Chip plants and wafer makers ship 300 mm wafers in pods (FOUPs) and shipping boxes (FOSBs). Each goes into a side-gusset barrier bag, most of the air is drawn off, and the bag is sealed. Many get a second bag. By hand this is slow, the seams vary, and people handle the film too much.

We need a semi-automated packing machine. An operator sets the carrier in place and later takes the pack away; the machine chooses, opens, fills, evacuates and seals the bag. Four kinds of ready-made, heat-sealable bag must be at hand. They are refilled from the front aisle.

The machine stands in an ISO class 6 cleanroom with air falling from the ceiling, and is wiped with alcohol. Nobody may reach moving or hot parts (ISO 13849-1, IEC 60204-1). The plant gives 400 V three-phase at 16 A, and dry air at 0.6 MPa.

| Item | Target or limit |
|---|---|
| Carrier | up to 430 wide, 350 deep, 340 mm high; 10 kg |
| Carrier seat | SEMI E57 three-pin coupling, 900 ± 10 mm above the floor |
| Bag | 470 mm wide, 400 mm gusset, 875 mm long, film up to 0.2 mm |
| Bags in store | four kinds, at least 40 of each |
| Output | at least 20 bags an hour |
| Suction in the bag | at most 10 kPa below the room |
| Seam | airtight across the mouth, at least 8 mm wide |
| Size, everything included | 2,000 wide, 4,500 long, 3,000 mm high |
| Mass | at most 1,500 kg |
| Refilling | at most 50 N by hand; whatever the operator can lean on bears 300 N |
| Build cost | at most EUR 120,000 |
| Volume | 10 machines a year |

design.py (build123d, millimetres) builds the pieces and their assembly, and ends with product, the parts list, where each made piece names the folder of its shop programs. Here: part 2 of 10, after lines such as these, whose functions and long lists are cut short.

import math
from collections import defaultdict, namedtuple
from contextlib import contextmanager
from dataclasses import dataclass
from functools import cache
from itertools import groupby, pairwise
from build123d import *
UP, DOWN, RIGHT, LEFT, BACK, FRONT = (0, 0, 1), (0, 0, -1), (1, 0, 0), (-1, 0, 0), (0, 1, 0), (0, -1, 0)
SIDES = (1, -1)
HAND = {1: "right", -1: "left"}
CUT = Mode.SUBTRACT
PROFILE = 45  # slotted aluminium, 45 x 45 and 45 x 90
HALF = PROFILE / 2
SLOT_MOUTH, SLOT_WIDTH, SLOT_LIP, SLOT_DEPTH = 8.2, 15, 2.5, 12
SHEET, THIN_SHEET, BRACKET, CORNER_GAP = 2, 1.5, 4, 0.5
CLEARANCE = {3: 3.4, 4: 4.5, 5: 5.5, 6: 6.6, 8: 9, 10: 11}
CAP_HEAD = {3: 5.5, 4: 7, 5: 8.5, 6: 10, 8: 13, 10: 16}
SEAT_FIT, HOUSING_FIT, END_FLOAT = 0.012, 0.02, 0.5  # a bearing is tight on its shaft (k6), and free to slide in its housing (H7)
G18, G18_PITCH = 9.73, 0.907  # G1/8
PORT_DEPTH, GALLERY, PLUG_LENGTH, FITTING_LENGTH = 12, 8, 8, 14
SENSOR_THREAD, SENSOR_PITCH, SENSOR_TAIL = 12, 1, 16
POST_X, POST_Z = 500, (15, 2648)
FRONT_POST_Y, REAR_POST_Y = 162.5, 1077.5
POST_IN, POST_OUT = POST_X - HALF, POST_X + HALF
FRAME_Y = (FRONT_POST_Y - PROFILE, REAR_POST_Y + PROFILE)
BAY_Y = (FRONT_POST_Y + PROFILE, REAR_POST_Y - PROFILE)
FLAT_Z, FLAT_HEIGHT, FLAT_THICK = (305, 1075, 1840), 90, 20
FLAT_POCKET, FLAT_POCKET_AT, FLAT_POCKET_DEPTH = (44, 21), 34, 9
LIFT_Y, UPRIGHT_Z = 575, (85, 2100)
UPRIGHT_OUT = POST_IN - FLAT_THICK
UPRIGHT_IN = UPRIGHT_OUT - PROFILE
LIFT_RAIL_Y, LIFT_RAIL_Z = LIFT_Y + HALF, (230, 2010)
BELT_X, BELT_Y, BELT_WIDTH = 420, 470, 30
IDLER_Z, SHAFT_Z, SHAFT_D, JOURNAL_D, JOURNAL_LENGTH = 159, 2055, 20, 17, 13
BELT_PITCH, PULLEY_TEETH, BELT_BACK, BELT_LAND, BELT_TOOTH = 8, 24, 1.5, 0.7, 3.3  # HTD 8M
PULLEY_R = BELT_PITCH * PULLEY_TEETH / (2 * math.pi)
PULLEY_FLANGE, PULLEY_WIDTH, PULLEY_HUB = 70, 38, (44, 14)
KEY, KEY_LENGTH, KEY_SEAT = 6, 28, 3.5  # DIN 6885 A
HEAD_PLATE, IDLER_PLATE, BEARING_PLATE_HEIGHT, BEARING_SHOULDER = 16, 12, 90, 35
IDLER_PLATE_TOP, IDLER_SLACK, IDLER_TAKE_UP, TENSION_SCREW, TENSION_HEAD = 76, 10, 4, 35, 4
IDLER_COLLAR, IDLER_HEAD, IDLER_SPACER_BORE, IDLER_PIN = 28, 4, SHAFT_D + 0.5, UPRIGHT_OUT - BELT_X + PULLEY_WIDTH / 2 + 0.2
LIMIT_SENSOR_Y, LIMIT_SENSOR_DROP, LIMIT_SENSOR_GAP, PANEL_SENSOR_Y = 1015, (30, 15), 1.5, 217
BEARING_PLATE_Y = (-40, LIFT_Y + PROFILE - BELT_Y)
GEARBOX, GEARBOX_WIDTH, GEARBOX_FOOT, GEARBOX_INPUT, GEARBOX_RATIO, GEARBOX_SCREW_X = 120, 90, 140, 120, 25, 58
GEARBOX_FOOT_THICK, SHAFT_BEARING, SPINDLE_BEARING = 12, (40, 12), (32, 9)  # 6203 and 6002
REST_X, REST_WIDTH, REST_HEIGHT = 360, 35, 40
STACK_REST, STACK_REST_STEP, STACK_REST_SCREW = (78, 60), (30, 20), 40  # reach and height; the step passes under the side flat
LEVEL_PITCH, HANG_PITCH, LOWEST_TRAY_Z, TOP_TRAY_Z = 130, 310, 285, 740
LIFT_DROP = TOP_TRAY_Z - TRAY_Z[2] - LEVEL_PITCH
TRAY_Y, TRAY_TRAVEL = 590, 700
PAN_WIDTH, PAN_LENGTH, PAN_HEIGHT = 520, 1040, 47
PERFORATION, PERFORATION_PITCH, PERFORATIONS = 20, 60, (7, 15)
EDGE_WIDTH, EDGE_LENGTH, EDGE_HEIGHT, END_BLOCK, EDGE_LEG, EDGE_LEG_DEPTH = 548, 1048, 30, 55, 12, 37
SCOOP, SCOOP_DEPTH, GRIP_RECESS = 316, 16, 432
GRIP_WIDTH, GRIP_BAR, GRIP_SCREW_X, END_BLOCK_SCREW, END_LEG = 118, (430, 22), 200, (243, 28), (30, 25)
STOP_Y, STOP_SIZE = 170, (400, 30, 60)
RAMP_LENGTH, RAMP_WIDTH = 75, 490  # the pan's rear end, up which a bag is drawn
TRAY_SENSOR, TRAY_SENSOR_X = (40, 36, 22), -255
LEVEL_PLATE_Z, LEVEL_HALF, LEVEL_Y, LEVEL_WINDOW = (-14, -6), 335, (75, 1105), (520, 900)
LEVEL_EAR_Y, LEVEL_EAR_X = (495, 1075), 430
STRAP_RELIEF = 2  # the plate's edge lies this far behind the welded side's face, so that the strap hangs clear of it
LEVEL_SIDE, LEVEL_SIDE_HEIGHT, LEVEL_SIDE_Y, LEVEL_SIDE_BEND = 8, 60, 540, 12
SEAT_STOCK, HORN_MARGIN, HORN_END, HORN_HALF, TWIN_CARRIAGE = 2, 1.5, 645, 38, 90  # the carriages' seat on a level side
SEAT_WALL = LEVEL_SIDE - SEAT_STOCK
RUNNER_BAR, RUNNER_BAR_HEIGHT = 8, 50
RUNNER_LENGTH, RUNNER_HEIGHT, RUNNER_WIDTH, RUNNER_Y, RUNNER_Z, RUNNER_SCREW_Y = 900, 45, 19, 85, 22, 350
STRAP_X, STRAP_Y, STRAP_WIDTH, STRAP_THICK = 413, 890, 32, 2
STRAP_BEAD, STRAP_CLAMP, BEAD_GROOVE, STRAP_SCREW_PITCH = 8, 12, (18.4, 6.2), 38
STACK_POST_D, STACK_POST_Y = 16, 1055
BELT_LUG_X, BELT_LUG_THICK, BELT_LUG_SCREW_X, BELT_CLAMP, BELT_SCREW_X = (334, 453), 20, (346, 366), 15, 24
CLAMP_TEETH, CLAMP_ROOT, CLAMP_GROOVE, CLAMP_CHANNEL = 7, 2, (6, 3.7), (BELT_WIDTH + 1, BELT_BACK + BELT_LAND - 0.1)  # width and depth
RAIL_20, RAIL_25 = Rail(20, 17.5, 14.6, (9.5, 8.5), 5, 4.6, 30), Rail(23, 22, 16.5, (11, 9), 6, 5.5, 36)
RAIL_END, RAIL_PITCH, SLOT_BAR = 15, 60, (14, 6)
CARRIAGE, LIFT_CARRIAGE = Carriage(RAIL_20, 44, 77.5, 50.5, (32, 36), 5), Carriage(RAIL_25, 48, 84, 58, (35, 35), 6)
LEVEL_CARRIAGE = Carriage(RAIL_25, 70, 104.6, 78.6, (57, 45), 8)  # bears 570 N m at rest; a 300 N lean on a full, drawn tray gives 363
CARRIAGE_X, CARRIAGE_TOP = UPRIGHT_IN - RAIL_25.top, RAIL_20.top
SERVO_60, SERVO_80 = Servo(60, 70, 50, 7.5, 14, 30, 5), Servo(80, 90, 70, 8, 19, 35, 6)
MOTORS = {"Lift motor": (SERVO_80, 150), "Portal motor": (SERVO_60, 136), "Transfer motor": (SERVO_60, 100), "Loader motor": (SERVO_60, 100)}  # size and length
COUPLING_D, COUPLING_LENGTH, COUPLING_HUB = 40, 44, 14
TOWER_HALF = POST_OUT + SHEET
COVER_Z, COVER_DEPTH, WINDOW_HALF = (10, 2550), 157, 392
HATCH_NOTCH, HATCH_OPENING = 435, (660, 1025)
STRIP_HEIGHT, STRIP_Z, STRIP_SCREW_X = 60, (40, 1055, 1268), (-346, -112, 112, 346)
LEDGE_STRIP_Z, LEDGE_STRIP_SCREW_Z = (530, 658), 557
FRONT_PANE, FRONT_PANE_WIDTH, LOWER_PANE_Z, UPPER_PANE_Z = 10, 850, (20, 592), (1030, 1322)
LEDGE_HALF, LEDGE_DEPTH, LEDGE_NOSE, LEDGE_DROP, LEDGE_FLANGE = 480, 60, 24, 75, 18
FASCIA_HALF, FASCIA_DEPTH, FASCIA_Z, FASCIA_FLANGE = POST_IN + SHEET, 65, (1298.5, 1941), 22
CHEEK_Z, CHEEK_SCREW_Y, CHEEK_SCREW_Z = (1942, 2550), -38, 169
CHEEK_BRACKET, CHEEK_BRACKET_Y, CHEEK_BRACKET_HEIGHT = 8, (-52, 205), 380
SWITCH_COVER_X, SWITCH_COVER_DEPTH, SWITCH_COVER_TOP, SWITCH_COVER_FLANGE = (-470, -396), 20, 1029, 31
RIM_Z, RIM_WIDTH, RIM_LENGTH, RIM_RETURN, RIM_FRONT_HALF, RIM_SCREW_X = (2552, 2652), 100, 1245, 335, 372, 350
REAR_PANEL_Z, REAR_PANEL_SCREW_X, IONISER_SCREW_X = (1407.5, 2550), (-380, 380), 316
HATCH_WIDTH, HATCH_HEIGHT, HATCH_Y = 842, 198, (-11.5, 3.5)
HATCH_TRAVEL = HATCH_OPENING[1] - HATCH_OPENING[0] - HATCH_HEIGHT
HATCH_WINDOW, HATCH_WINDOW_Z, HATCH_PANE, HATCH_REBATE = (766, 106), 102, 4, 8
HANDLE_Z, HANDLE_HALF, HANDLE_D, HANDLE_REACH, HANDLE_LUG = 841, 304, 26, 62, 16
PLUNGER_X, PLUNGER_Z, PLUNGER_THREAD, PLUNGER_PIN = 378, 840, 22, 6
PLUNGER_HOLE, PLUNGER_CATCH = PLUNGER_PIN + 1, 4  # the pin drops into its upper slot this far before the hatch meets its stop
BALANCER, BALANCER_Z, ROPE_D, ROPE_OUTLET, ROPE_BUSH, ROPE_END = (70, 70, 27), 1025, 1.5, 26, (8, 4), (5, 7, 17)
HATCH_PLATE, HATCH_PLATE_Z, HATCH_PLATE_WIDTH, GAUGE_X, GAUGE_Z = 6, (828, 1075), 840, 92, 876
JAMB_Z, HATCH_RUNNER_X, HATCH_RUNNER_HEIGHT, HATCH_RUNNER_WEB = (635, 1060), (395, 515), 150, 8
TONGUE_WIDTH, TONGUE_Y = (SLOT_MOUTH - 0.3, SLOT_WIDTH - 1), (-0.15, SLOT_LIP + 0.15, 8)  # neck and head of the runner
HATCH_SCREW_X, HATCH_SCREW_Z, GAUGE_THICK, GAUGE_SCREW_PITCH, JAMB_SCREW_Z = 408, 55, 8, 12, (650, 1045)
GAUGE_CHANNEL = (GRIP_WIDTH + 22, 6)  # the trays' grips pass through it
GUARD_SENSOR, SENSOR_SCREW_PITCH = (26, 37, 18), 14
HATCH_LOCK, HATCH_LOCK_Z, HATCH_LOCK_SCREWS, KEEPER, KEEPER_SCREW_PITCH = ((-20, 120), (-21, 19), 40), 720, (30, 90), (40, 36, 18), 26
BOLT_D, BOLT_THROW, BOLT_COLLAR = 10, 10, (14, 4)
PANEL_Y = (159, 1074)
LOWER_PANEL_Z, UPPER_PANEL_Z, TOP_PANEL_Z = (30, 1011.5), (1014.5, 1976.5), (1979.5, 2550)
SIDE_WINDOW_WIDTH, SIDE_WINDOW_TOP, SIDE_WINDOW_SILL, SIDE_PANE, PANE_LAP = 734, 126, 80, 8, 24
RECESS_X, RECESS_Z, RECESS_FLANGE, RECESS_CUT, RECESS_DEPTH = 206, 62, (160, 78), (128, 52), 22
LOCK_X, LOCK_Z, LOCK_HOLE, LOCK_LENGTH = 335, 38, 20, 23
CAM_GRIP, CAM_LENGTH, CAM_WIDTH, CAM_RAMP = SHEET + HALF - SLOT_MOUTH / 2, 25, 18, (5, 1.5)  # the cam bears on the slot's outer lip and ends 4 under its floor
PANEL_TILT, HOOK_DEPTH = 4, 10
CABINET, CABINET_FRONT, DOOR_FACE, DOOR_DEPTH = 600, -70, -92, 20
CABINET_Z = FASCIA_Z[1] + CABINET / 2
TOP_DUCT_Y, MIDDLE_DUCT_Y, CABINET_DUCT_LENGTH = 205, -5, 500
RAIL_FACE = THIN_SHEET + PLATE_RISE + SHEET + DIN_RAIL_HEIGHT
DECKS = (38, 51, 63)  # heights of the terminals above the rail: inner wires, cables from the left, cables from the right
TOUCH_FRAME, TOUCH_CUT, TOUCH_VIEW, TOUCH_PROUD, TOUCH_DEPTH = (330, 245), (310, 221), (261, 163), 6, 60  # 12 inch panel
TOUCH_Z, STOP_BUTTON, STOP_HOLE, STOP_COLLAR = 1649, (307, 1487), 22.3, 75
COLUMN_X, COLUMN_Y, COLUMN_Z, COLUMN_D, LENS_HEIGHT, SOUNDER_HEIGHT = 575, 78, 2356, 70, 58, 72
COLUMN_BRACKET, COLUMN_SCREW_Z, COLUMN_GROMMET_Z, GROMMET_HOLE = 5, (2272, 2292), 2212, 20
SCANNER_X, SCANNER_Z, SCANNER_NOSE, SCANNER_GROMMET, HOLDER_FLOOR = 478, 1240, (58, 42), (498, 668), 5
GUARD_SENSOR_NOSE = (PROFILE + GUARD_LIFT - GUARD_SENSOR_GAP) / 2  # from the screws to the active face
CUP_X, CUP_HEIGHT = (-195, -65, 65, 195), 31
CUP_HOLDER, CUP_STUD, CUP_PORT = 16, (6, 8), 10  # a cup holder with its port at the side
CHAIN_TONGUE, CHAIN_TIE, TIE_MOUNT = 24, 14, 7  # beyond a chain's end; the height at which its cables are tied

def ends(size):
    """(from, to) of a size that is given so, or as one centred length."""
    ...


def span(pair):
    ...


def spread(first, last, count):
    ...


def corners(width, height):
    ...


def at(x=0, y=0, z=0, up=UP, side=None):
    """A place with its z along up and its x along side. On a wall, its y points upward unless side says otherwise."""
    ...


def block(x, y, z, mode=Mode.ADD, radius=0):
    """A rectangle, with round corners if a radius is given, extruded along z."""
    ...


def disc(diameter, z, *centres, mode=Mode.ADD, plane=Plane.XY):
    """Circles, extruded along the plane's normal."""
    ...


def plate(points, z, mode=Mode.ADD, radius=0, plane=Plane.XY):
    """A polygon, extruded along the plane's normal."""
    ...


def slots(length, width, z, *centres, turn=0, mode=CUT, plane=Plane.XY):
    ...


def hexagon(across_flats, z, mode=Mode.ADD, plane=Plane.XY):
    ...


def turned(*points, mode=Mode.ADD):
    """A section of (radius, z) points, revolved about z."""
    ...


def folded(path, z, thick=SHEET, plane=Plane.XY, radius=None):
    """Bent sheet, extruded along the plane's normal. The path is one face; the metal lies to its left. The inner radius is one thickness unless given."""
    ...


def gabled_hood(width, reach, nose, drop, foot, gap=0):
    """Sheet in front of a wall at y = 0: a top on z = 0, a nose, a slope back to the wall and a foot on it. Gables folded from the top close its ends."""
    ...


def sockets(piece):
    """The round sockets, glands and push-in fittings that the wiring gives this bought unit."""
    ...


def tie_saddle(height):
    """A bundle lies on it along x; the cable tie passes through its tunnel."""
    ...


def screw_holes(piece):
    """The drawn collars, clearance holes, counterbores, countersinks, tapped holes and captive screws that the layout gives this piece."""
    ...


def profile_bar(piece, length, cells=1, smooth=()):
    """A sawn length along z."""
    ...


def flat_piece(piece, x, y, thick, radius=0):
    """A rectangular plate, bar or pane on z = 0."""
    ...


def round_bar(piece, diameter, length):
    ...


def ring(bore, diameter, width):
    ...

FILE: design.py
def rail_section(size, play):
    w, n, h = size.width / 2 + play, size.waist / 2 + play, size.height
    half = [(w, 0), (w, 0.45 * h), (n, 0.58 * h), (n, 0.68 * h), (w, 0.8 * h), (w, h + play)]
    return half + [(-x, z) for x, z in half[::-1]]


def guide_rail(size, length):
    """Profile rail along y. It comes with a slot bar and a screw in every hole, which clamp it on the lips of a slot."""
    count = int((length - 2 * RAIL_END) // RAIL_PITCH) + 1
    holes, seat = [(0, y) for y in spread(*ends((count - 1) * RAIL_PITCH), count)], size.height - size.sink[1]
    with BuildPart() as rail:
        plate(rail_section(size, 0), length, plane=Plane.XZ)
        disc(size.sink[0], (seat, size.height), *holes, mode=CUT)
        disc(CAP_HEAD[size.screw], (seat, seat + size.screw), *holes)
        disc(size.screw, (-SLOT_LIP, 0), *holes)
        block(SLOT_BAR[0], length, (-SLOT_LIP - SLOT_BAR[1], -SLOT_LIP))
    return rail.part


def carriage(piece, size):
    rail = size.rail
    with BuildPart() as part:
        block(size.width, size.block, (rail.gap, rail.top))
        block(2 * rail.width, size.length, (rail.gap, rail.top - 1.5))  # end caps and wipers
        disc(6, (0, size.length / 2 + 7), (0, rail.top - 7), plane=Plane.XZ)  # grease nipple
        plate(rail_section(rail, 0.05), size.length, CUT, plane=Plane.XZ)
        screw_holes(piece)
    return part.part


def servo_socket(size, length):
    """The mouth of the angled M17 receptacle for power, brake and encoder; it looks toward the flange."""
    return (0, size.square / 2 + 16, 47 - length)


def servo_case(piece):
    """The flange's face lies on z = 0, the receptacle at +y. A motor that comes mounted has its four screws."""
    size, length = MOTORS[piece]
    pitch, (_, y, z) = size.circle / math.sqrt(2), servo_socket(size, length)
    with BuildPart() as case:
        block(size.square, size.square, (-length + 25, 0), radius=4)
        disc(2.4 * size.screw, (-length, -size.flange), *corners(pitch, pitch), mode=CUT)
        disc(2.4 * size.screw, (-length, -size.flange), *corners(size.square, size.square), mode=CUT)
        disc(size.square - 4, (-length, -length + 25))  # encoder cover
        disc(size.spigot, (0, 3))
        block(22, (size.square / 2 - 5, y + 11), (z - 20, z), radius=4)
        disc(size.shaft + 0.2, (-12, 3), mode=CUT)
        disc(size.square / 2 + 0.2, (-length + 29.9, -11.9), mode=CUT)
        if not HOLES[piece]:
            disc(CAP_HEAD[size.screw], (-size.flange - size.screw, -size.flange), *corners(pitch, pitch))
        sockets(piece)
        screw_holes(piece)
    return case.part


def servo_rotor(size, length):
    with BuildPart() as rotor:
        disc(size.shaft, (-12, size.reach))
        disc(size.square / 2, (-length + 30, -12))
    return rotor.part


def make_coupling():
    """Bellows coupling with clamp hubs: the spindle enters at z = 0, the motor's shaft at the other end."""
    r, hub = COUPLING_D / 2, COUPLING_HUB
    waves = [(r - 1 - 4 * (k % 2 == 0), z) for k, z in enumerate(spread(hub, COUPLING_LENGTH - hub, 7))]
    with BuildPart() as coupling:
        turned((6, 0), (r, 0), (r, hub), *waves, (r, COUPLING_LENGTH - hub), (r, COUPLING_LENGTH), (SERVO_60.shaft / 2, COUPLING_LENGTH), (SERVO_60.shaft / 2, 20), (6, 20))
    return coupling.part


def drag_chain(piece, size, moving_run, fixed_run, tongue=1, slit=0):
    """The loop's centre is the origin; the moving run hangs to -y at -x, the fixed run at +x. One of them ends in a tongue for the cable tie,
    the other in the end link that travels against it."""
    back, end, saddle = size.radius + size.height / 2, -fixed_run if tongue > 0 else -moving_run, tie_saddle(TIE_MOUNT)
    with BuildPart() as chain:
        for high, wide, mode in ((size.height, size.width, Mode.ADD), (size.inner_height, size.inner_width, CUT)):
            with BuildSketch():
                Circle(size.radius + high / 2)
                Circle(size.radius - high / 2, mode=CUT)
                Rectangle(4 * size.radius, 2 * size.radius, align=(Align.CENTER, Align.MAX), mode=CUT)
                for s, run in ((-1, moving_run), (1, fixed_run)):
                    with Locations((s * size.radius, -run / 2)):
                        Rectangle(high, run)
            extrude(amount=wide / 2, both=True, mode=mode)
        bend = int(math.pi * size.radius / size.pitch)
        links = [Rot(0, 0, 180 * (k + 0.5) / bend) * Pos(size.radius, 0) for k in range(bend)]
        links += [Pos(s * size.radius, -size.pitch * (k + 0.5)) for s, run in ((-1, moving_run), (1, fixed_run)) for k in range(int((run - 35) / size.pitch))]
        with Locations(*links):
            Box(1.5 * size.height, size.pitch / 2, size.inner_width, mode=CUT)  # windows between the cross bars
            with Locations((0, 0, size.width / 2), (0, 0, -size.width / 2)):
                Box(1.5 * size.height, 2, 3, mode=CUT)  # seams between the links
        block((tongue * back, tongue * (back - 3)), (end - CHAIN_TONGUE, end), size.inner_width)
        with Locations(at(tongue * back, end - CHAIN_TIE, 0, (-tongue, 0, 0))):
            add(saddle)
        if slit:  # the hose is pressed in through it
            block((-back, -size.radius), (-moving_run, 0), slit, CUT)
            block(2 * back, (0, back), slit, CUT)
        screw_holes(piece)
    return chain.part


def make_suction_cup():
    """Bellows cup 30 on a G1/8 spigot; it hangs to -z."""
    with BuildPart() as cup:
        turned((1.75, 7.5), (G18 / 2, 7.5), (G18 / 2, 0), (7.5, 0), (7.5, -11), (14, -16), (8, -22), (15, -CUP_HEIGHT), (13.5, -CUP_HEIGHT), (6, -22), (11, -16), (1.75, -11))
    return cup.part


def cup_on_holder(piece, length):
    """It hangs to -z from the holder's stud; the hose's port looks to +x."""
    cup = make_suction_cup()
    with BuildPart() as part:
        disc(CUP_STUD[0], (0, CUP_STUD[1]))
        disc(CUP_HOLDER, (-length, 0))
        with Locations((0, 0, -length)):
            add(cup)
        sockets(piece)
        disc(3.5, (-length, 2 - CUP_PORT), mode=CUT)
        disc(2.5, (0, CUP_HOLDER / 2 + FITTING_LENGTH), (0, -CUP_PORT), mode=CUT, plane=Plane.YZ)
    return part.part


def throttles(size, face, heights):
    """On the face y of a cylinder: an exhaust throttle in each port. When the air is dumped both chambers vent, and the load sinks to its rest no faster than it works."""
    disc(size[0], (-face - size[1], -face), *[(0, z) for z in heights], plane=Plane.XZ)


def guard_switch(piece, way):
    """Its active face looks that way along y."""
    width, length, height = GUARD_SENSOR
    with BuildPart() as switch:
        block(width, (way * GUARD_SENSOR_NOSE, way * (GUARD_SENSOR_NOSE - length)), (0, height), radius=3)
        sockets(piece)
        screw_holes(piece)
    return switch.part


def make_guard_sensor():
    return guard_switch("Guard sensor", -1)


def make_guard_sensor_target():
    return guard_switch("Guard sensor target", 1)


# ---------------------------------------------------------------- Tower frame and lift


def make_front_post_right():
    return profile_bar("Front post right", span(POST_Z), 2)


def make_front_post_left():
    return profile_bar("Front post left", span(POST_Z), 2)


def make_rear_post_right():
    return profile_bar("Rear post right", span(POST_Z), 2)


def make_rear_post_left():
    return profile_bar("Rear post left", span(POST_Z), 2)


def make_front_base_beam():
    return profile_bar("Front base beam", 2 * POST_OUT, 2)


def make_rear_base_beam():
    return profile_bar("Rear base beam", 2 * POST_OUT, 2)


def make_side_rail():
    return profile_bar("Side rail", span(BAY_Y))


def make_cabinet_rail():
    return profile_bar("Cabinet rail", 2 * POST_IN)


def make_rear_rail():
    return profile_bar("Rear rail", 2 * POST_OUT)


def make_side_flat():
    with BuildPart() as flat:
        block((FRONT_POST_Y - LIFT_Y, REAR_POST_Y - LIFT_Y), FLAT_HEIGHT, (0, FLAT_THICK))
        slots(*FLAT_POCKET, (FLAT_THICK - FLAT_POCKET_DEPTH, FLAT_THICK), *corners(2 * FLAT_POCKET_AT, PROFILE))
        screw_holes("Side flat")
    return flat.part


def make_upright_right():
    return profile_bar("Upright right", span(UPRIGHT_Z), 2)


def make_upright_left():
    return profile_bar("Upright left", span(UPRIGHT_Z), 2)


def make_head_beam():
    return profile_bar("Head beam", 2 * UPRIGHT_IN, 2)


def make_lift_rail():
    return guide_rail(RAIL_25, span(LIFT_RAIL_Z))


def make_lift_carriage():
    return carriage("Lift carriage", LIFT_CARRIAGE)


def make_level_carriage():
    return carriage("Level carriage", LEVEL_CARRIAGE)


def make_level_rest():
    return flat_piece("Level rest", REST_WIDTH, REST_HEIGHT, UPRIGHT_IN - REST_X)


def make_stack_rest():
    """Bears the lowest level right under the stack posts. x runs inward from the rear post; its top lies on y = 0."""
    (reach, height), (inward, down) = STACK_REST, STACK_REST_STEP
    with BuildPart() as rest:
        plate([(0, -height), (reach, -height), (reach, 0), (inward, 0), (inward, -down), (0, -down)], REST_WIDTH)
        fillet(rest.edges().filter_by(Axis.Z).sort_by_distance((inward, -down, 0))[0], 11)
        screw_holes("Stack rest")
    return rest.part


def make_head_plate():
    """The shoulders of the two plates locate the shaft between them, with end float."""
    with BuildPart() as part:
        block(BEARING_PLATE_Y, BEARING_PLATE_HEIGHT, (0, HEAD_PLATE), radius=6)
        disc(BEARING_SHOULDER, (0, HEAD_PLATE), mode=CUT)
        disc(SHAFT_BEARING[0] + HOUSING_FIT, (0, SHAFT_BEARING[1] + END_FLOAT), mode=CUT)  # seat of a 6203 bearing
        screw_holes("Head plate")
    return part.part


def make_shaft_bearing_outer():
    return ring(24.6, *SHAFT_BEARING)


def make_shaft_bearing_inner():
    return ring(JOURNAL_D, 24.4, SHAFT_BEARING[1])


def make_lift_shaft():
    with BuildPart() as shaft:
        disc(JOURNAL_D + SEAT_FIT, 2 * (UPRIGHT_OUT + JOURNAL_LENGTH))
        chamfer(shaft.edges().filter_by(GeomType.CIRCLE), 1)
        disc(SHAFT_D, 2 * UPRIGHT_OUT)
        slots(KEY_LENGTH, KEY, (-SHAFT_D, KEY_SEAT - SHAFT_D / 2), (0, -BELT_X), (0, 0), (0, BELT_X), turn=90, plane=Plane.XZ)
    return shaft.part


def make_shaft_key():
    with BuildPart() as key:
        slots(KEY_LENGTH, KEY, (0, KEY), mode=Mode.ADD)
    return key.part


def toothed_pulley():
    tip = PULLEY_R - BELT_LAND
    with BuildSketch() as teeth:
        Circle(tip)
        with PolarLocations(tip, PULLEY_TEETH, 180 / PULLEY_TEETH):
            Polygon((0.5, 3.2), (-BELT_TOOTH - 0.3, 1.7), (-BELT_TOOTH - 0.3, -1.7), (0.5, -3.2), align=None, mode=CUT)
    extrude(teeth.sketch, PULLEY_WIDTH / 2, both=True)
    for s in SIDES:
        disc(PULLEY_FLANGE, (s * (PULLEY_WIDTH / 2 - 2), s * PULLEY_WIDTH / 2))


def keyed_bore(length):
    disc(SHAFT_D + 0.02, length, mode=CUT)
    block(KEY, (0, SHAFT_D / 2 + 2.8), length, CUT)


def make_drive_pulley():
    with BuildPart() as pulley:
        toothed_pulley()
        disc(PULLEY_HUB[0], (PULLEY_WIDTH / 2, PULLEY_WIDTH / 2 + PULLEY_HUB[1]))
        keyed_bore(2 * PULLEY_WIDTH)
        screw_holes("Drive pulley")
    return pulley.part


def make_idler_pulley():
    with BuildPart() as pulley:
        toothed_pulley()
        disc(SHAFT_D + 0.06, PULLEY_WIDTH, mode=CUT)  # its own two ball bearings
    return pulley.part


def make_idler_pin():
    """z counts from the idler plate."""
    with BuildPart() as pin:
        disc(SHAFT_D, (0, IDLER_PIN))
        disc(IDLER_COLLAR, (IDLER_PIN, IDLER_PIN + IDLER_HEAD))
        rims = pin.edges().filter_by(GeomType.CIRCLE).sort_by(Axis.Z)
        chamfer([rims[0], rims[-1]], 0.5)
        screw_holes("Idler pin")
    return pin.part


def make_idler_spacer():
    return ring(IDLER_SPACER_BORE, IDLER_COLLAR, UPRIGHT_OUT - BELT_X - PULLEY_WIDTH / 2 - 0.1)


def make_idler_plate():
    """It slides on its slots to tension the belt."""
    with BuildPart() as part:
        block(BEARING_PLATE_Y, (-BEARING_PLATE_HEIGHT / 2, IDLER_PLATE_TOP), (0, IDLER_PLATE), radius=3)
        slots(CLEARANCE[8] + IDLER_SLACK + IDLER_TAKE_UP, CLEARANCE[8], (0, IDLER_PLATE), *[(LIFT_Y - BELT_Y + x, (IDLER_TAKE_UP - IDLER_SLACK) / 2) for x in ends(PROFILE)], turn=90)
        screw_holes("Idler plate")
    return part.part


def make_tension_screw():
    with BuildPart() as screw:
        hexagon(10, (0, TENSION_HEAD))
        disc(6, (-TENSION_SCREW, 0))
    return screw.part


def make_limit_sensor():
    """Its lock nut stands on z = 0; it looks to -z, at the edge of a level plate."""
    with BuildPart() as sensor:
        disc(SENSOR_THREAD, (LEVEL_EAR_X + LIMIT_SENSOR_GAP - POST_IN, SENSOR_TAIL))
        hexagon(17, (0, 4))
        sockets("Limit sensor")
    return sensor.part


def make_panel_sensor():
    """Its lock nut stands on z = 0; it looks to -z, at a service panel."""
    with BuildPart() as sensor:
        disc(SENSOR_THREAD, (UPRIGHT_OUT + 2 * LIMIT_SENSOR_GAP - POST_OUT, SENSOR_TAIL))
        hexagon(17, (0, 4))
        sockets("Panel sensor")
    return sensor.part


def belt_point(run, rise):
    """The point that lies run along the pitch line, counted upward from the idler, and rise outside it."""
    straight, arc, r = SHAFT_Z - IDLER_Z, math.pi * PULLEY_R, PULLEY_R + rise
    lap, run = divmod(run, straight + arc)
    turn = max(run - straight, 0) / PULLEY_R
    x, y = r * math.cos(turn), min(run, straight) + r * math.sin(turn)
    return (-x, straight - y) if lap % 2 else (x, y)


def make_lift_belt():
    straight = SHAFT_Z - IDLER_Z
    count = round(2 * straight / BELT_PITCH) + PULLEY_TEETH
    tooth = [(-2.7, -BELT_LAND + 0.04), (-1.3, -BELT_LAND - BELT_TOOTH), (1.3, -BELT_LAND - BELT_TOOTH), (2.7, -BELT_LAND + 0.04)]
    with BuildPart() as belt:
        with BuildSketch(mode=Mode.PRIVATE) as back:
            with Locations((0, straight / 2)):
                SlotCenterToCenter(straight, 2 * (PULLEY_R + BELT_BACK), rotation=90)
        teeth = Wire.make_polygon([belt_point((k + 0.5) * BELT_PITCH + run, rise) for k in range(count) for run, rise in tooth])
        extrude(Face(back.sketch.face().outer_wire(), [teeth]), BELT_WIDTH, dir=UP, clean=False)
    return belt.part


def make_lift_gearbox():
    """Right-angle gearbox: the hollow shaft runs along x, the motor stands on top, the foot looks to +y."""
    with BuildPart() as case:
        block(GEARBOX_WIDTH, (-GEARBOX / 2 + 10, GEARBOX / 2), GEARBOX - 20, radius=6)
        block(GEARBOX_FOOT, (GEARBOX / 2 - GEARBOX_FOOT_THICK, GEARBOX / 2), 2 * PROFILE)
        disc(80, (GEARBOX / 2 - 10, GEARBOX_INPUT - 20))
        block(GEARBOX_WIDTH, GEARBOX_WIDTH, (GEARBOX_INPUT - 20, GEARBOX_INPUT), radius=6)
        disc(36.2, GEARBOX_WIDTH, mode=CUT, plane=Plane.YZ)
        disc(70.2, 40.2, mode=CUT, plane=Plane.YZ)
        disc(SERVO_80.spigot, (GEARBOX_INPUT - 4, GEARBOX_INPUT), mode=CUT)
        disc(34.2, (30, GEARBOX_INPUT), mode=CUT)
        screw_holes("Lift gearbox")
    return case.part


def make_gearbox_sleeve():
    with BuildPart() as sleeve:
        disc(36, GEARBOX_WIDTH + 10)
        disc(70, 40)  # crown wheel
        keyed_bore(GEARBOX_WIDTH + 10)
    return sleeve.part


def make_lift_motor():
    return servo_case("Lift motor")


def make_lift_motor_rotor():
    """With the gearbox's input shaft."""
    with BuildPart() as rotor:
        add(servo_rotor(*MOTORS["Lift motor"]))
        disc(34, (5, GEARBOX_INPUT - 35.5))
    return rotor.part


def make_belt_lug():
    return flat_piece("Belt lug", (BELT_LUG_X[0] - BELT_X, BELT_LUG_X[1] - BELT_X), BELT_LUG_THICK, LEVEL_SIDE_HEIGHT)


def make_belt_clamp():
    """Seats on the lug at z = 0; its grooves take seven teeth of the HTD 8M belt."""
    (width, land), (groove, depth) = CLAMP_CHANNEL, CLAMP_GROOVE
    with BuildPart() as tooth_gap:
        slots(width + groove, groove, (0, land + depth), mode=Mode.ADD)
        fillet(tooth_gap.edges().group_by(Axis.Z)[-1], CLAMP_ROOT)
    with BuildPart() as clamp:
        block(2 * (BELT_LUG_X[1] - BELT_X), CLAMP_TEETH * BELT_PITCH + 1, (0, BELT_CLAMP))
        block(width, LEVEL_SIDE_HEIGHT, (0, land), CUT)
        with GridLocations(0, BELT_PITCH, 1, CLAMP_TEETH):
            add(tooth_gap.part, mode=CUT)
        screw_holes("Belt clamp")
    return clamp.part


# ---------------------------------------------------------------- Levels and trays


def seat_edges(size):
    """The front of a level side's horn, and the shoulder against which a carriage of that size lies."""
    return LIFT_RAIL_Y - size.width / 2 - HORN_MARGIN, LIFT_RAIL_Y + size.width / 2


def make_level_plate(piece="Level plate", size=LEVEL_CARRIAGE):
    front, rear, ear, strap, ear_end = (y - TRAY_Y for y in (*LEVEL_Y, LEVEL_EAR_Y[0], STRAP_Y + STRAP_RELIEF, LEVEL_EAR_Y[1]))
    half = [(LEVEL_HALF, front), (LEVEL_HALF, ear), (CARRIAGE_X - 1, ear), (CARRIAGE_X - 1, strap), (LEVEL_EAR_X, strap), (LEVEL_EAR_X, ear_end), (LEVEL_HALF, rear)]
    with BuildPart() as part:
        plate(half + [(-x, y) for x, y in half[::-1]], (0, span(LEVEL_PLATE_Z)), radius=4)
        block(*LEVEL_WINDOW, (0, span(LEVEL_PLATE_Z)), CUT, 30)
        for s in SIDES:  # notches that locate the sides' horns
            block((s * (CARRIAGE_X - SEAT_WALL), s * CARRIAGE_X), (seat_edges(size)[0] - TRAY_Y - CORNER_GAP, HORN_END - TRAY_Y + CORNER_GAP), (0, span(LEVEL_PLATE_Z)), CUT)
        screw_holes(piece)
    return part.part


def make_top_level_plate():
    return make_level_plate("Top level plate", LIFT_CARRIAGE)


def level_side_blank(piece, size, twin=0):
    """Takes the carriage on the horn of its long leg, and the straps on its short one. With a twin, the horn reaches that way along z to a second carriage."""
    horn = (min(twin, 0) * TWIN_CARRIAGE - HORN_HALF, max(twin, 0) * TWIN_CARRIAGE + HORN_HALF)
    with BuildPart() as side:
        folded([(SEAT_STOCK, LEVEL_SIDE_Y - STRAP_Y), (SEAT_STOCK, 0), (LEVEL_EAR_X - CARRIAGE_X, 0)], LEVEL_SIDE_HEIGHT, LEVEL_SIDE, radius=LEVEL_SIDE_BEND)
        block((-SEAT_WALL, SEAT_STOCK), (seat_edges(size)[0] - STRAP_Y, HORN_END - STRAP_Y), horn)
        screw_holes(piece)
    return side.part


def level_side(piece, size, twin=0):
    """Both seats of a level are milled after welding, so that all four levels have one width. The shoulder sets the level square and keeps it so."""
    blank = level_side_blank(piece, size, twin)
    with BuildPart() as side:
        add(blank)
        block((0, SEAT_STOCK), (LEVEL_SIDE_Y - STRAP_Y, seat_edges(size)[1] - STRAP_Y), 2 * (TWIN_CARRIAGE + HORN_HALF), CUT)
    return side.part


def make_level_side():
    return level_side("Level side", LEVEL_CARRIAGE)


def make_top_level_side_right():
    return level_side("Top level side right", LIFT_CARRIAGE, 1)


def make_top_level_side_left():
    return level_side("Top level side left", LIFT_CARRIAGE, -1)


def make_runner_bar():
    return flat_piece("Runner bar", RUNNER_LENGTH, RUNNER_BAR_HEIGHT, RUNNER_BAR)


def make_stack_post():
    return round_bar("Stack post", STACK_POST_D, LEVEL_PITCH - span(LEVEL_PLATE_Z))


def make_runner_track():
    """Telescopic runner along z; x counts from the tray's wall."""
    with BuildPart() as track:
        block((3, RUNNER_WIDTH), RUNNER_HEIGHT, (0, RUNNER_LENGTH), radius=2)
        block((6, 15), RUNNER_HEIGHT - 6, (0, RUNNER_LENGTH - 4), CUT)
        block((3, 6), 28, (0, RUNNER_LENGTH - 4), CUT)
        block((11.5, 15), 7, (15, 25))  # stop
        screw_holes("Runner track")
    return track.part


def make_runner_slide():
    with BuildPart() as slide:
        block((0, 6.1), 27.8, (0, RUNNER_LENGTH - 4))
        block((6.05, 14.95), RUNNER_HEIGHT - 6.1, (0, RUNNER_LENGTH - 4))
        block((11, 15), 8, (0, 25 + TRAY_TRAVEL), CUT)
        screw_holes("Runner slide")
    return slide.part


def strap(piece, pitch, tail, loop):
    """Hangs in a loop toward -y; the origin is the upper edge of the lower level's side. At each level it is sewn round a rod,
    which makes a bead that the clamp's groove holds."""
    low, high = 1 - LEVEL_SIDE_HEIGHT / 2, pitch - 1 - LEVEL_SIDE_HEIGHT / 2
    with BuildPart() as part:
        folded([(0, low), *loop, (0, high + tail)], STRAP_WIDTH, STRAP_THICK, Plane.YZ, 12)
        for z in (low, high - STRAP_BEAD):
            plate([(0, z), (0, z + STRAP_BEAD), (-STRAP_BEAD, z + STRAP_BEAD), (-STRAP_BEAD, z)], STRAP_WIDTH, radius=3, plane=Plane.YZ)
            disc(STRAP_BEAD - 2 * STRAP_THICK, STRAP_WIDTH, (-STRAP_BEAD / 2, z + STRAP_BEAD / 2), mode=CUT, plane=Plane.YZ)
        screw_holes(piece)
    return part.part


def make_strap():
    return strap("Strap", LEVEL_PITCH, 0, [(0, 19), (-60, 10), (-96, 14), (-96, 52), (-60, 56), (0, 44)])


def make_top_strap():
    return strap("Top strap", LEVEL_PITCH + LIFT_DROP, LEVEL_SIDE_HEIGHT / 2, [(0, 16), (-62, 24), (-88, 44), (-88, 66), (-62, 88), (0, 108)])


def make_strap_clamp():
    with BuildPart() as clamp:
        block(STRAP_WIDTH, LEVEL_SIDE_HEIGHT - 4, (0, STRAP_CLAMP))
        block(STRAP_WIDTH, BEAD_GROOVE[0], (0, BEAD_GROOVE[1]), CUT)
        screw_holes("Strap clamp")
    return clamp.part


def make_tray_pan():
    """Three walls, and a ramp at the rear."""
    x, y, bend = PAN_WIDTH / 2, PAN_LENGTH / 2, 2 * THIN_SHEET
    wall_end = y - RAMP_LENGTH - 2 * bend
    with BuildPart() as tray:
        folded([(-y, PAN_HEIGHT), (-y, 0), (y - RAMP_LENGTH, 0), (y, PAN_HEIGHT)], PAN_WIDTH - 2 * bend, THIN_SHEET, Plane.YZ)
        for s in SIDES:
            block((s * RAMP_WIDTH / 2, s * x), (wall_end, y), (0, 2 * PAN_HEIGHT), CUT)
        folded([(-x, PAN_HEIGHT), (-x, 0), (x, 0), (x, PAN_HEIGHT)], (-wall_end, y - bend), THIN_SHEET, Plane.XZ)
        for s in SIDES:
            block((s * x, s * (x - THIN_SHEET)), (THIN_SHEET + CORNER_GAP - y, 0), (bend, PAN_HEIGHT))
        block(PAN_WIDTH, (-y, THIN_SHEET - y), (bend, PAN_HEIGHT))
        with GridLocations(PERFORATION_PITCH, PERFORATION_PITCH, *PERFORATIONS):
            Hole(PERFORATION / 2)
        screw_holes("Tray pan")
    return tray.part


def make_tray_sensor():
    """Its beam goes up, along y, 4.5 in front of the end blocks: a tray that stands out further stops the lift."""
    with BuildPart() as sensor:
        block(*TRAY_SENSOR[:2], (0, TRAY_SENSOR[2]), radius=3)
        disc(12, (-TRAY_SENSOR[1] / 2 - 1, 0), (0, TRAY_SENSOR[2] / 2), plane=Plane.XZ)  # lens
        sockets("Tray sensor")
        screw_holes("Tray sensor")
    return sensor.part


def make_side_block():
    """x counts from the pan's inner face, z from its rim."""
    length = EDGE_LENGTH - 2 * END_BLOCK - 1
    with BuildPart() as part:
        block((-EDGE_LEG, (EDGE_WIDTH - PAN_WIDTH) / 2 + THIN_SHEET), length, (0, EDGE_HEIGHT))
        block((-EDGE_LEG, 0), length, (-EDGE_LEG_DEPTH, 0))
        screw_holes("Side block")
    return part.part

def make_end_block():
    """y counts from the pan's inner face, z from its rim."""
    front, inside = (PAN_LENGTH - EDGE_LENGTH) / 2 - THIN_SHEET, PAN_WIDTH / 2 - THIN_SHEET - 0.5
    with BuildPart() as part:
        block(EDGE_WIDTH, (front, front + END_BLOCK), (0, EDGE_HEIGHT))
        block(SCOOP, (front, front + END_BLOCK), (EDGE_HEIGHT - SCOOP_DEPTH, EDGE_HEIGHT), CUT)
        block(GRIP_RECESS, (front, front + END_BLOCK), (0, BRACKET), CUT)
        for s in SIDES:
            block((s * (inside - END_LEG[0]), s * inside), (0, END_LEG[1]), (-EDGE_LEG_DEPTH, 0))
        screw_holes("End block")
    return part.part


def make_tray_grip():
    with BuildPart() as grip:
        folded([(-62, -20), (-58, 0), (0, 0)], GRIP_WIDTH, BRACKET, Plane.YZ, 8)
        block(*GRIP_BAR, (0, BRACKET), radius=3)
        screw_holes("Tray grip")
    return grip.part


def make_bag_stop():
    """Its pegs plug into any row of the tray's holes."""
    with BuildPart() as stop:
        block(STOP_SIZE[0], STOP_SIZE[1], (0, STOP_SIZE[2]), radius=4)
        disc(PERFORATION - 0.2, (-5, 0), (-3 * PERFORATION_PITCH, 0), (3 * PERFORATION_PITCH, 0))
    return stop.part


# ---------------------------------------------------------------- Tower skin


def corner_cover(s):
    """The origin is the tower's corner on the floor."""
    with BuildPart() as cover:
        folded([(WINDOW_HALF - TOWER_HALF, 0), (0, 0), (0, COVER_DEPTH)], COVER_Z, radius=4)
        block((WINDOW_HALF - TOWER_HALF, HATCH_NOTCH - TOWER_HALF), (0, SHEET), HATCH_OPENING, CUT)
        block((WINDOW_HALF - TOWER_HALF, FASCIA_HALF + 1.5 - TOWER_HALF), (0, SHEET), (FASCIA_Z[0] - 0.5, COVER_Z[1]), CUT)
        disc(GROMMET_HOLE, (-SHEET, 0), (COLUMN_Y, COLUMN_GROMMET_Z), mode=CUT, plane=Plane.YZ)
        if s > 0:
            disc(GROMMET_HOLE, (-SHEET, 0), (SCANNER_GROMMET[0] - TOWER_HALF, SCANNER_GROMMET[1]), mode=CUT, plane=Plane.XZ)
        else:
            mirror(about=Plane.YZ, mode=Mode.REPLACE)
        screw_holes(f"Corner cover {HAND[s]}")
    return cover.part


def make_corner_cover_right():
    return corner_cover(1)


def make_corner_cover_left():
    return corner_cover(-1)


def make_cross_strip():
    return flat_piece("Cross strip", 2 * WINDOW_HALF - 2, STRIP_HEIGHT, SHEET, radius=1)


def make_ledge_strip():
    return flat_piece("Ledge strip", 2 * WINDOW_HALF - 2, span(LEDGE_STRIP_Z), SHEET, radius=1)


def make_lower_front_pane():
    return flat_piece("Lower front pane", FRONT_PANE_WIDTH, span(LOWER_PANE_Z), FRONT_PANE, radius=5)


def make_upper_front_pane():
    return flat_piece("Upper front pane", FRONT_PANE_WIDTH, span(UPPER_PANE_Z), FRONT_PANE, radius=5)


def make_ledge():
    """The origin is the middle of its upper rear edge."""
    with BuildPart() as ledge:
        gabled_hood(2 * LEDGE_HALF, LEDGE_DEPTH, LEDGE_NOSE, LEDGE_DROP, LEDGE_FLANGE)
        screw_holes("Ledge")
    return ledge.part


def make_switch_cover():
    """The origin is its lower left corner on the tower's front."""
    width, top = span(SWITCH_COVER_X), SWITCH_COVER_TOP - HATCH_OPENING[0]
    with BuildPart() as cover:
        folded([(-SHEET, top + SWITCH_COVER_FLANGE), (-SHEET, top), (-SWITCH_COVER_DEPTH, top), (-SWITCH_COVER_DEPTH, 0)], (2 * SHEET, width), plane=Plane.YZ)
        folded([(0, 0), (0, -SWITCH_COVER_DEPTH), (width, -SWITCH_COVER_DEPTH)], (0, top - 2 * SHEET))
        screw_holes("Switch cover")
    return cover.part


def make_fascia():
    """The origin is the middle of its lower edge."""
    top, knee, face = span(FASCIA_Z), FASCIA_FLANGE + FASCIA_DEPTH, -FASCIA_DEPTH
    with BuildPart() as fascia:
        folded([(-10, top), (face, top), (face, knee), (0, FASCIA_FLANGE), (0, 0)], 2 * (FASCIA_HALF - SHEET - CORNER_GAP), plane=Plane.YZ)
        for s in SIDES:  # reliefs, where the face's bends meet
            relief = [(face + 2 * SHEET, top), (face, top), (face, knee - 2 * SHEET), (face + 2 * SHEET, knee)]
            plate(relief, (s * (FASCIA_HALF - 2 * SHEET), s * FASCIA_HALF), CUT, plane=Plane.YZ)
        folded([(-FASCIA_HALF, 0), (-FASCIA_HALF, face), (FASCIA_HALF, face), (FASCIA_HALF, 0)], (knee + SHEET, top - 2 * SHEET))
        for s in SIDES:
            plate([(0, FASCIA_FLANGE), (0, top), (face + 2 * SHEET, top), (face + 2 * SHEET, knee - 2 * SHEET)], (s * FASCIA_HALF, s * (FASCIA_HALF - SHEET)), plane=Plane.YZ)
        with BuildSketch(Plane.XZ.offset(FASCIA_DEPTH)):
            with Locations((0, TOUCH_Z - FASCIA_Z[0])):
                Rectangle(*TOUCH_CUT)
            with Locations((STOP_BUTTON[0], STOP_BUTTON[1] - FASCIA_Z[0])):
                Circle(STOP_HOLE / 2)
        extrude(amount=-SHEET, mode=CUT)
        screw_holes("Fascia")
    return fascia.part


def make_cheek():
    with BuildPart() as cheek:
        folded([(CABINET / 2 + 1 - FASCIA_HALF, 0), (0, 0), (0, FASCIA_DEPTH)], span(CHEEK_Z))
        screw_holes("Cheek")
    return cheek.part


def make_cheek_bracket():
    with BuildPart() as bracket:
        block(CHEEK_BRACKET_Y, CHEEK_BRACKET_HEIGHT, (0, CHEEK_BRACKET), radius=5)
        block((CHEEK_BRACKET_Y[0] + 40, CHEEK_BRACKET_Y[1] - 50), CHEEK_BRACKET_HEIGHT - 80, (0, CHEEK_BRACKET), CUT, 20)
        screw_holes("Cheek bracket")
    return bracket.part


def service_panel(piece, height):
    """The origin is the middle of its upper edge, on the inner face."""
    with BuildPart() as panel:
        with BuildSketch():
            RectangleRounded(span(PANEL_Y), height, 2, align=(Align.CENTER, Align.MAX))
            with Locations((0, -SIDE_WINDOW_TOP)):
                RectangleRounded(SIDE_WINDOW_WIDTH, height - SIDE_WINDOW_TOP - SIDE_WINDOW_SILL, 8, align=(Align.CENTER, Align.MAX), mode=CUT)
            with Locations((-RECESS_X, -RECESS_Z), (RECESS_X, -RECESS_Z)):
                RectangleRounded(*RECESS_CUT, 5, mode=CUT)
            with Locations((-LOCK_X, -LOCK_Z), (LOCK_X, -LOCK_Z)):
                Circle(LOCK_HOLE / 2, mode=CUT)
        extrude(amount=SHEET)
        screw_holes(piece)
    return panel.part


def make_lower_service_panel():
    return service_panel("Lower service panel", span(LOWER_PANEL_Z))


def make_upper_service_panel():
    return service_panel("Upper service panel", span(UPPER_PANEL_Z))


def side_pane(piece, height):
    return flat_piece(piece, SIDE_WINDOW_WIDTH + 2 * PANE_LAP, height - SIDE_WINDOW_TOP - SIDE_WINDOW_SILL + 2 * PANE_LAP, SIDE_PANE, radius=8)


def make_lower_side_pane():
    return side_pane("Lower side pane", span(LOWER_PANEL_Z))


def make_upper_side_pane():
    return side_pane("Upper side pane", span(UPPER_PANEL_Z))


def make_panel_hook():
    """Spot welded behind a service panel; it stands in the slot of the rail below"""
    with BuildPart() as hook:
        folded([(SHEET - HALF, -HOOK_DEPTH), (SHEET - HALF, 0), (0, 0), (0, 22)], span(BAY_Y) - 0.4)
    return hook.part


def make_recessed_grip():
    with BuildPart() as grip:
        block(*RECESS_FLANGE, (0, 3), radius=10)
        chamfer(grip.edges().group_by(Axis.Z)[-1], 2)
        block(*RECESS_CUT, (-RECESS_DEPTH, 0), radius=5)
        block(60, RECESS_CUT[1] + 1, (-SHEET - 3, -SHEET))  # barbs
        block(RECESS_CUT[0] - 3, RECESS_CUT[1] - 3, (1.5 - RECESS_DEPTH, 3), CUT, 4)
        block(RECESS_CUT[0] - 2, (RECESS_CUT[1] / 2 - 13, RECESS_CUT[1] / 2), (1, 3))  # finger lip
    return grip.part


def lock_barrel(length=LOCK_LENGTH):
    """Clip-in barrel of a quarter-turn lock, behind a face on z = 0."""
    turned((7, 0), (LOCK_HOLE / 2, 0), (LOCK_HOLE / 2, -SHEET), (LOCK_HOLE / 2 + 0.4, -SHEET), (LOCK_HOLE / 2 - 1, -8), (LOCK_HOLE / 2 - 1, 0.1 - length), (7, 0.1 - length))


def make_panel_lock():
    with BuildPart() as lock:
        lock_barrel(CAM_GRIP)
        turned((7, 0), (15, 0), (14, 3), (11, 5), (7, 5))
    return lock.part


def make_panel_lock_cam():
    """Its ramps ride up the slot's lip and draw the panel against the frame."""
    edge, (run, rise) = CAM_WIDTH / 2, CAM_RAMP
    with BuildPart() as cam:
        slots(CAM_LENGTH + edge, CAM_WIDTH, (-3, 0), (0, (CAM_LENGTH - edge) / 2), turn=90, mode=Mode.ADD)
        for s in SIDES:
            plate([(s * (edge - run), 0), (s * edge, 0), (s * edge, -rise)], (-CAM_LENGTH, -edge), CUT, plane=Plane.XZ)
        disc(13.9, (0, CAM_GRIP - 2))
        block(7, 7, (CAM_GRIP - 2, CAM_GRIP + 5))  # square drive
    return cam.part


def make_top_panel_right():
    return flat_piece("Top panel right", span(PANEL_Y), span(TOP_PANEL_Z), SHEET, radius=2)


def make_top_panel_left():
    return flat_piece("Top panel left", span(PANEL_Y), span(TOP_PANEL_Z), SHEET, radius=2)


def make_panel_stiffener():
    return flat_piece("Panel stiffener", SIDE_WINDOW_WIDTH, 30, 10)


def make_rear_panel():
    return flat_piece("Rear panel", 2 * POST_OUT, span(REAR_PANEL_Z), SHEET, radius=2)


def side_rim(s):
    """The origin is its upper front corner."""
    with BuildPart() as rim:
        folded([(0, -span(RIM_Z)), (0, 0), (-RIM_WIDTH, 0)], (-RIM_LENGTH, -2 * SHEET), plane=Plane.XZ)
        folded([(RIM_RETURN - TOWER_HALF, 0), (0, 0), (0, RIM_WIDTH)], (-span(RIM_Z), -2 * SHEET))
        if s < 0:
            mirror(about=Plane.YZ, mode=Mode.REPLACE)
        screw_holes(f"Side rim {HAND[s]}")
    return rim.part


def make_side_rim_right():
    return side_rim(1)


def make_side_rim_left():
    return side_rim(-1)


def make_front_rim():
    with BuildPart() as rim:
        folded([(RIM_WIDTH, 0), (0, 0), (0, -span(RIM_Z))], 2 * RIM_FRONT_HALF, plane=Plane.YZ)
        block(2 * (TOWER_HALF - RIM_WIDTH) - 1, (2 * SHEET, RIM_WIDTH), (-SHEET, 0))
        screw_holes("Front rim")
    return rim.part


def make_ioniser_bar():
    with BuildPart() as bar:
        block(600, 30, (0, 50), radius=5)
        block(660, 24, (0, 3))
        disc(8, (50, 56), *[(x, 0) for x in spread(-270, 270, 10)])
        sockets("Ioniser bar")
        screw_holes("Ioniser bar")
    return bar.part


# ---------------------------------------------------------------- Hatch


def make_hatch_jamb():
    return profile_bar("Hatch jamb", span(JAMB_Z), 2)


def make_hatch_runner():
    """Its tongue slides in the jamb's slot; the origin lies in the slot's mouth."""
    front = HATCH_Y[1] - (FRAME_Y[0] - 2 * PROFILE)
    with BuildPart() as runner:
        block((HATCH_RUNNER_X[0] - POST_X, HATCH_RUNNER_X[1] - POST_X), (front, front + HATCH_RUNNER_WEB), HATCH_RUNNER_HEIGHT)
        block(2 * (HATCH_RUNNER_X[1] - POST_X), (front, TONGUE_Y[0]), HATCH_RUNNER_HEIGHT)
        block(TONGUE_WIDTH[0], TONGUE_Y[:2], HATCH_RUNNER_HEIGHT)
        block(TONGUE_WIDTH[1], TONGUE_Y[1:], HATCH_RUNNER_HEIGHT)
        screw_holes("Hatch runner")
    return runner.part


def make_hatch_balancer():
    """A spring reel with a rope bush for either hand. Its lug lies in the jamb's slot. Two of them bear 50 of the hatch's 52 N, so it stays where it is let go."""
    width, height, depth = BALANCER
    with BuildPart() as reel:
        block(width, height, (0, depth), radius=4)
        block(SLOT_MOUTH - 0.2, height - 10, (-SLOT_LIP, 0))
        disc(ROPE_BUSH[0], (height / 2, height / 2 + ROPE_BUSH[1]), *[(s * ROPE_OUTLET, depth / 2) for s in SIDES], plane=Plane.XZ)
        screw_holes("Hatch balancer")
    return reel.part


def make_rope_anchor():
    """Its stud is screwed into the runner; the rope's eye lies in the groove."""
    d, stud, height = ROPE_END
    with BuildPart() as anchor:
        disc(d, (-stud, height))
        hexagon(8, (0, height - 6))
        disc(8, (height - 3, height))
    return anchor.part


def make_hatch_frame():
    """The origin is the middle of its window, on the rear face."""
    with BuildPart() as frame:
        block(HATCH_WIDTH, (-HATCH_WINDOW_Z, HATCH_HEIGHT - HATCH_WINDOW_Z), (0, span(HATCH_Y)), radius=2)
        block(*HATCH_WINDOW, (0, span(HATCH_Y)), CUT, 8)
        block(HATCH_WINDOW[0] + 2 * HATCH_REBATE, HATCH_WINDOW[1] + 2 * HATCH_REBATE, (0, HATCH_PANE), CUT, 8)
        screw_holes("Hatch frame")
    return frame.part


def make_hatch_pane():
    return flat_piece("Hatch pane", HATCH_WINDOW[0] + 2 * HATCH_REBATE - 2, HATCH_WINDOW[1] + 2 * HATCH_REBATE - 2, HATCH_PANE, radius=8)


def make_hatch_handle():
    with BuildPart() as handle:
        disc(HANDLE_D, 2 * HANDLE_HALF, (0, HANDLE_REACH), plane=Plane.YZ)
        for x in (-HANDLE_HALF, HANDLE_HALF):
            lug = (x - HANDLE_LUG / 2, x + HANDLE_LUG / 2)
            block(lug, HANDLE_D + 4, (0, HANDLE_REACH))
            disc(HANDLE_D + 4, lug, (0, HANDLE_REACH), plane=Plane.YZ)
        screw_holes("Hatch handle")
    return handle.part


def make_index_plunger():
    with BuildPart() as body:
        hexagon(22, (0, 8))
        disc(12, (-PLUNGER_THREAD, 0))
        disc(PLUNGER_PIN + 0.06, (-PLUNGER_THREAD, 8), mode=CUT)
        disc(9, (-14, -11 + PLUNGER_PIN), mode=CUT)  # spring chamber
    return body.part


def make_index_knob():
    with BuildPart() as knob:
        disc(PLUNGER_PIN - 0.04, (-PLUNGER_THREAD - PLUNGER_PIN, 8))
        chamfer(knob.edges().sort_by(Axis.Z)[0], 1)
        disc(8.8, (-14, -11))
        turned((0, 8), (10, 8), (10, 40), (16, 46), (16, 53), (13, 56), (0, 57))
    return knob.part


def make_hatch_plate():
    with BuildPart() as part:
        block(HATCH_PLATE_WIDTH, (0, span(HATCH_PLATE_Z)), (0, HATCH_PLATE), radius=2)
        disc(PLUNGER_HOLE, (0, HATCH_PLATE), (PLUNGER_X, PLUNGER_Z - HATCH_PLATE_Z[0]), mode=CUT)
        slots(PLUNGER_PIN + 2 * PLUNGER_CATCH, PLUNGER_HOLE, (0, HATCH_PLATE), (PLUNGER_X, PLUNGER_Z + HATCH_TRAVEL - HATCH_PLATE_Z[0]), turn=90)
        slots(30, CLEARANCE[5], (0, HATCH_PLATE), *[(s * GAUGE_X, GAUGE_Z - HATCH_PLATE_Z[0]) for s in SIDES], turn=90)
        screw_holes("Hatch plate")
    return part.part


def make_fill_gauge():
    """Holds back an overfull tray"""
    height = (HATCH_PLATE_Z[0] - GAUGE_Z - 5, 20)
    with BuildPart() as gauge:
        block(300, height, (0, GAUGE_THICK), radius=3)
        block(GAUGE_CHANNEL[0], height, (0, GAUGE_CHANNEL[1]), CUT)
        screw_holes("Fill gauge")
    return gauge.part


def make_hatch_lock():
    """Keeps the hatch shut until the lift stands. Its bolt leaves toward +y."""
    length, width, height = HATCH_LOCK
    with BuildPart() as case:
        block(length, width, (0, height), radius=3)
        disc(BOLT_D + 0.1, (-width[1], 0), (0, height / 2), mode=CUT, plane=Plane.XZ)
        disc(BOLT_COLLAR[0] + 0.1, (-BOLT_COLLAR[1], BOLT_THROW), (0, height / 2), mode=CUT, plane=Plane.XZ)
        sockets("Hatch lock")
        screw_holes("Hatch lock")
    return case.part


def make_hatch_bolt():
    _, width, height = HATCH_LOCK
    with BuildPart() as bolt:
        disc(BOLT_D, (-width[1] - BOLT_THROW, 0), (0, height / 2), plane=Plane.XZ)
        disc(BOLT_COLLAR[0], (-BOLT_COLLAR[1], 0), (0, height / 2), plane=Plane.XZ)
    return bolt.part


def make_hatch_keeper():
    with BuildPart() as keeper:
        block(*KEEPER[:2], (0, KEEPER[2]), radius=3)
        disc(BOLT_D + 2, (KEEPER[2] - BOLT_THROW, KEEPER[2]), mode=CUT)
        screw_holes("Hatch keeper")
    return keeper.part


# ---------------------------------------------------------------- Cabinet

CABINET_PLACE = at(0, FRAME_Y[0], CABINET_Z, FRONT)
CABINET_GLANDS = {
    piece: at(s * CABINET / 2, y, RAIL_FACE + deck, (s, 0, 0))
    for piece, s, y, deck in (("Power gland", 1, MIDDLE_DUCT_Y, DECKS[2]), ("Signal gland", -1, MIDDLE_DUCT_Y, DECKS[1]), ("Mains gland", -1, TOP_DUCT_Y, DECKS[1]))
}
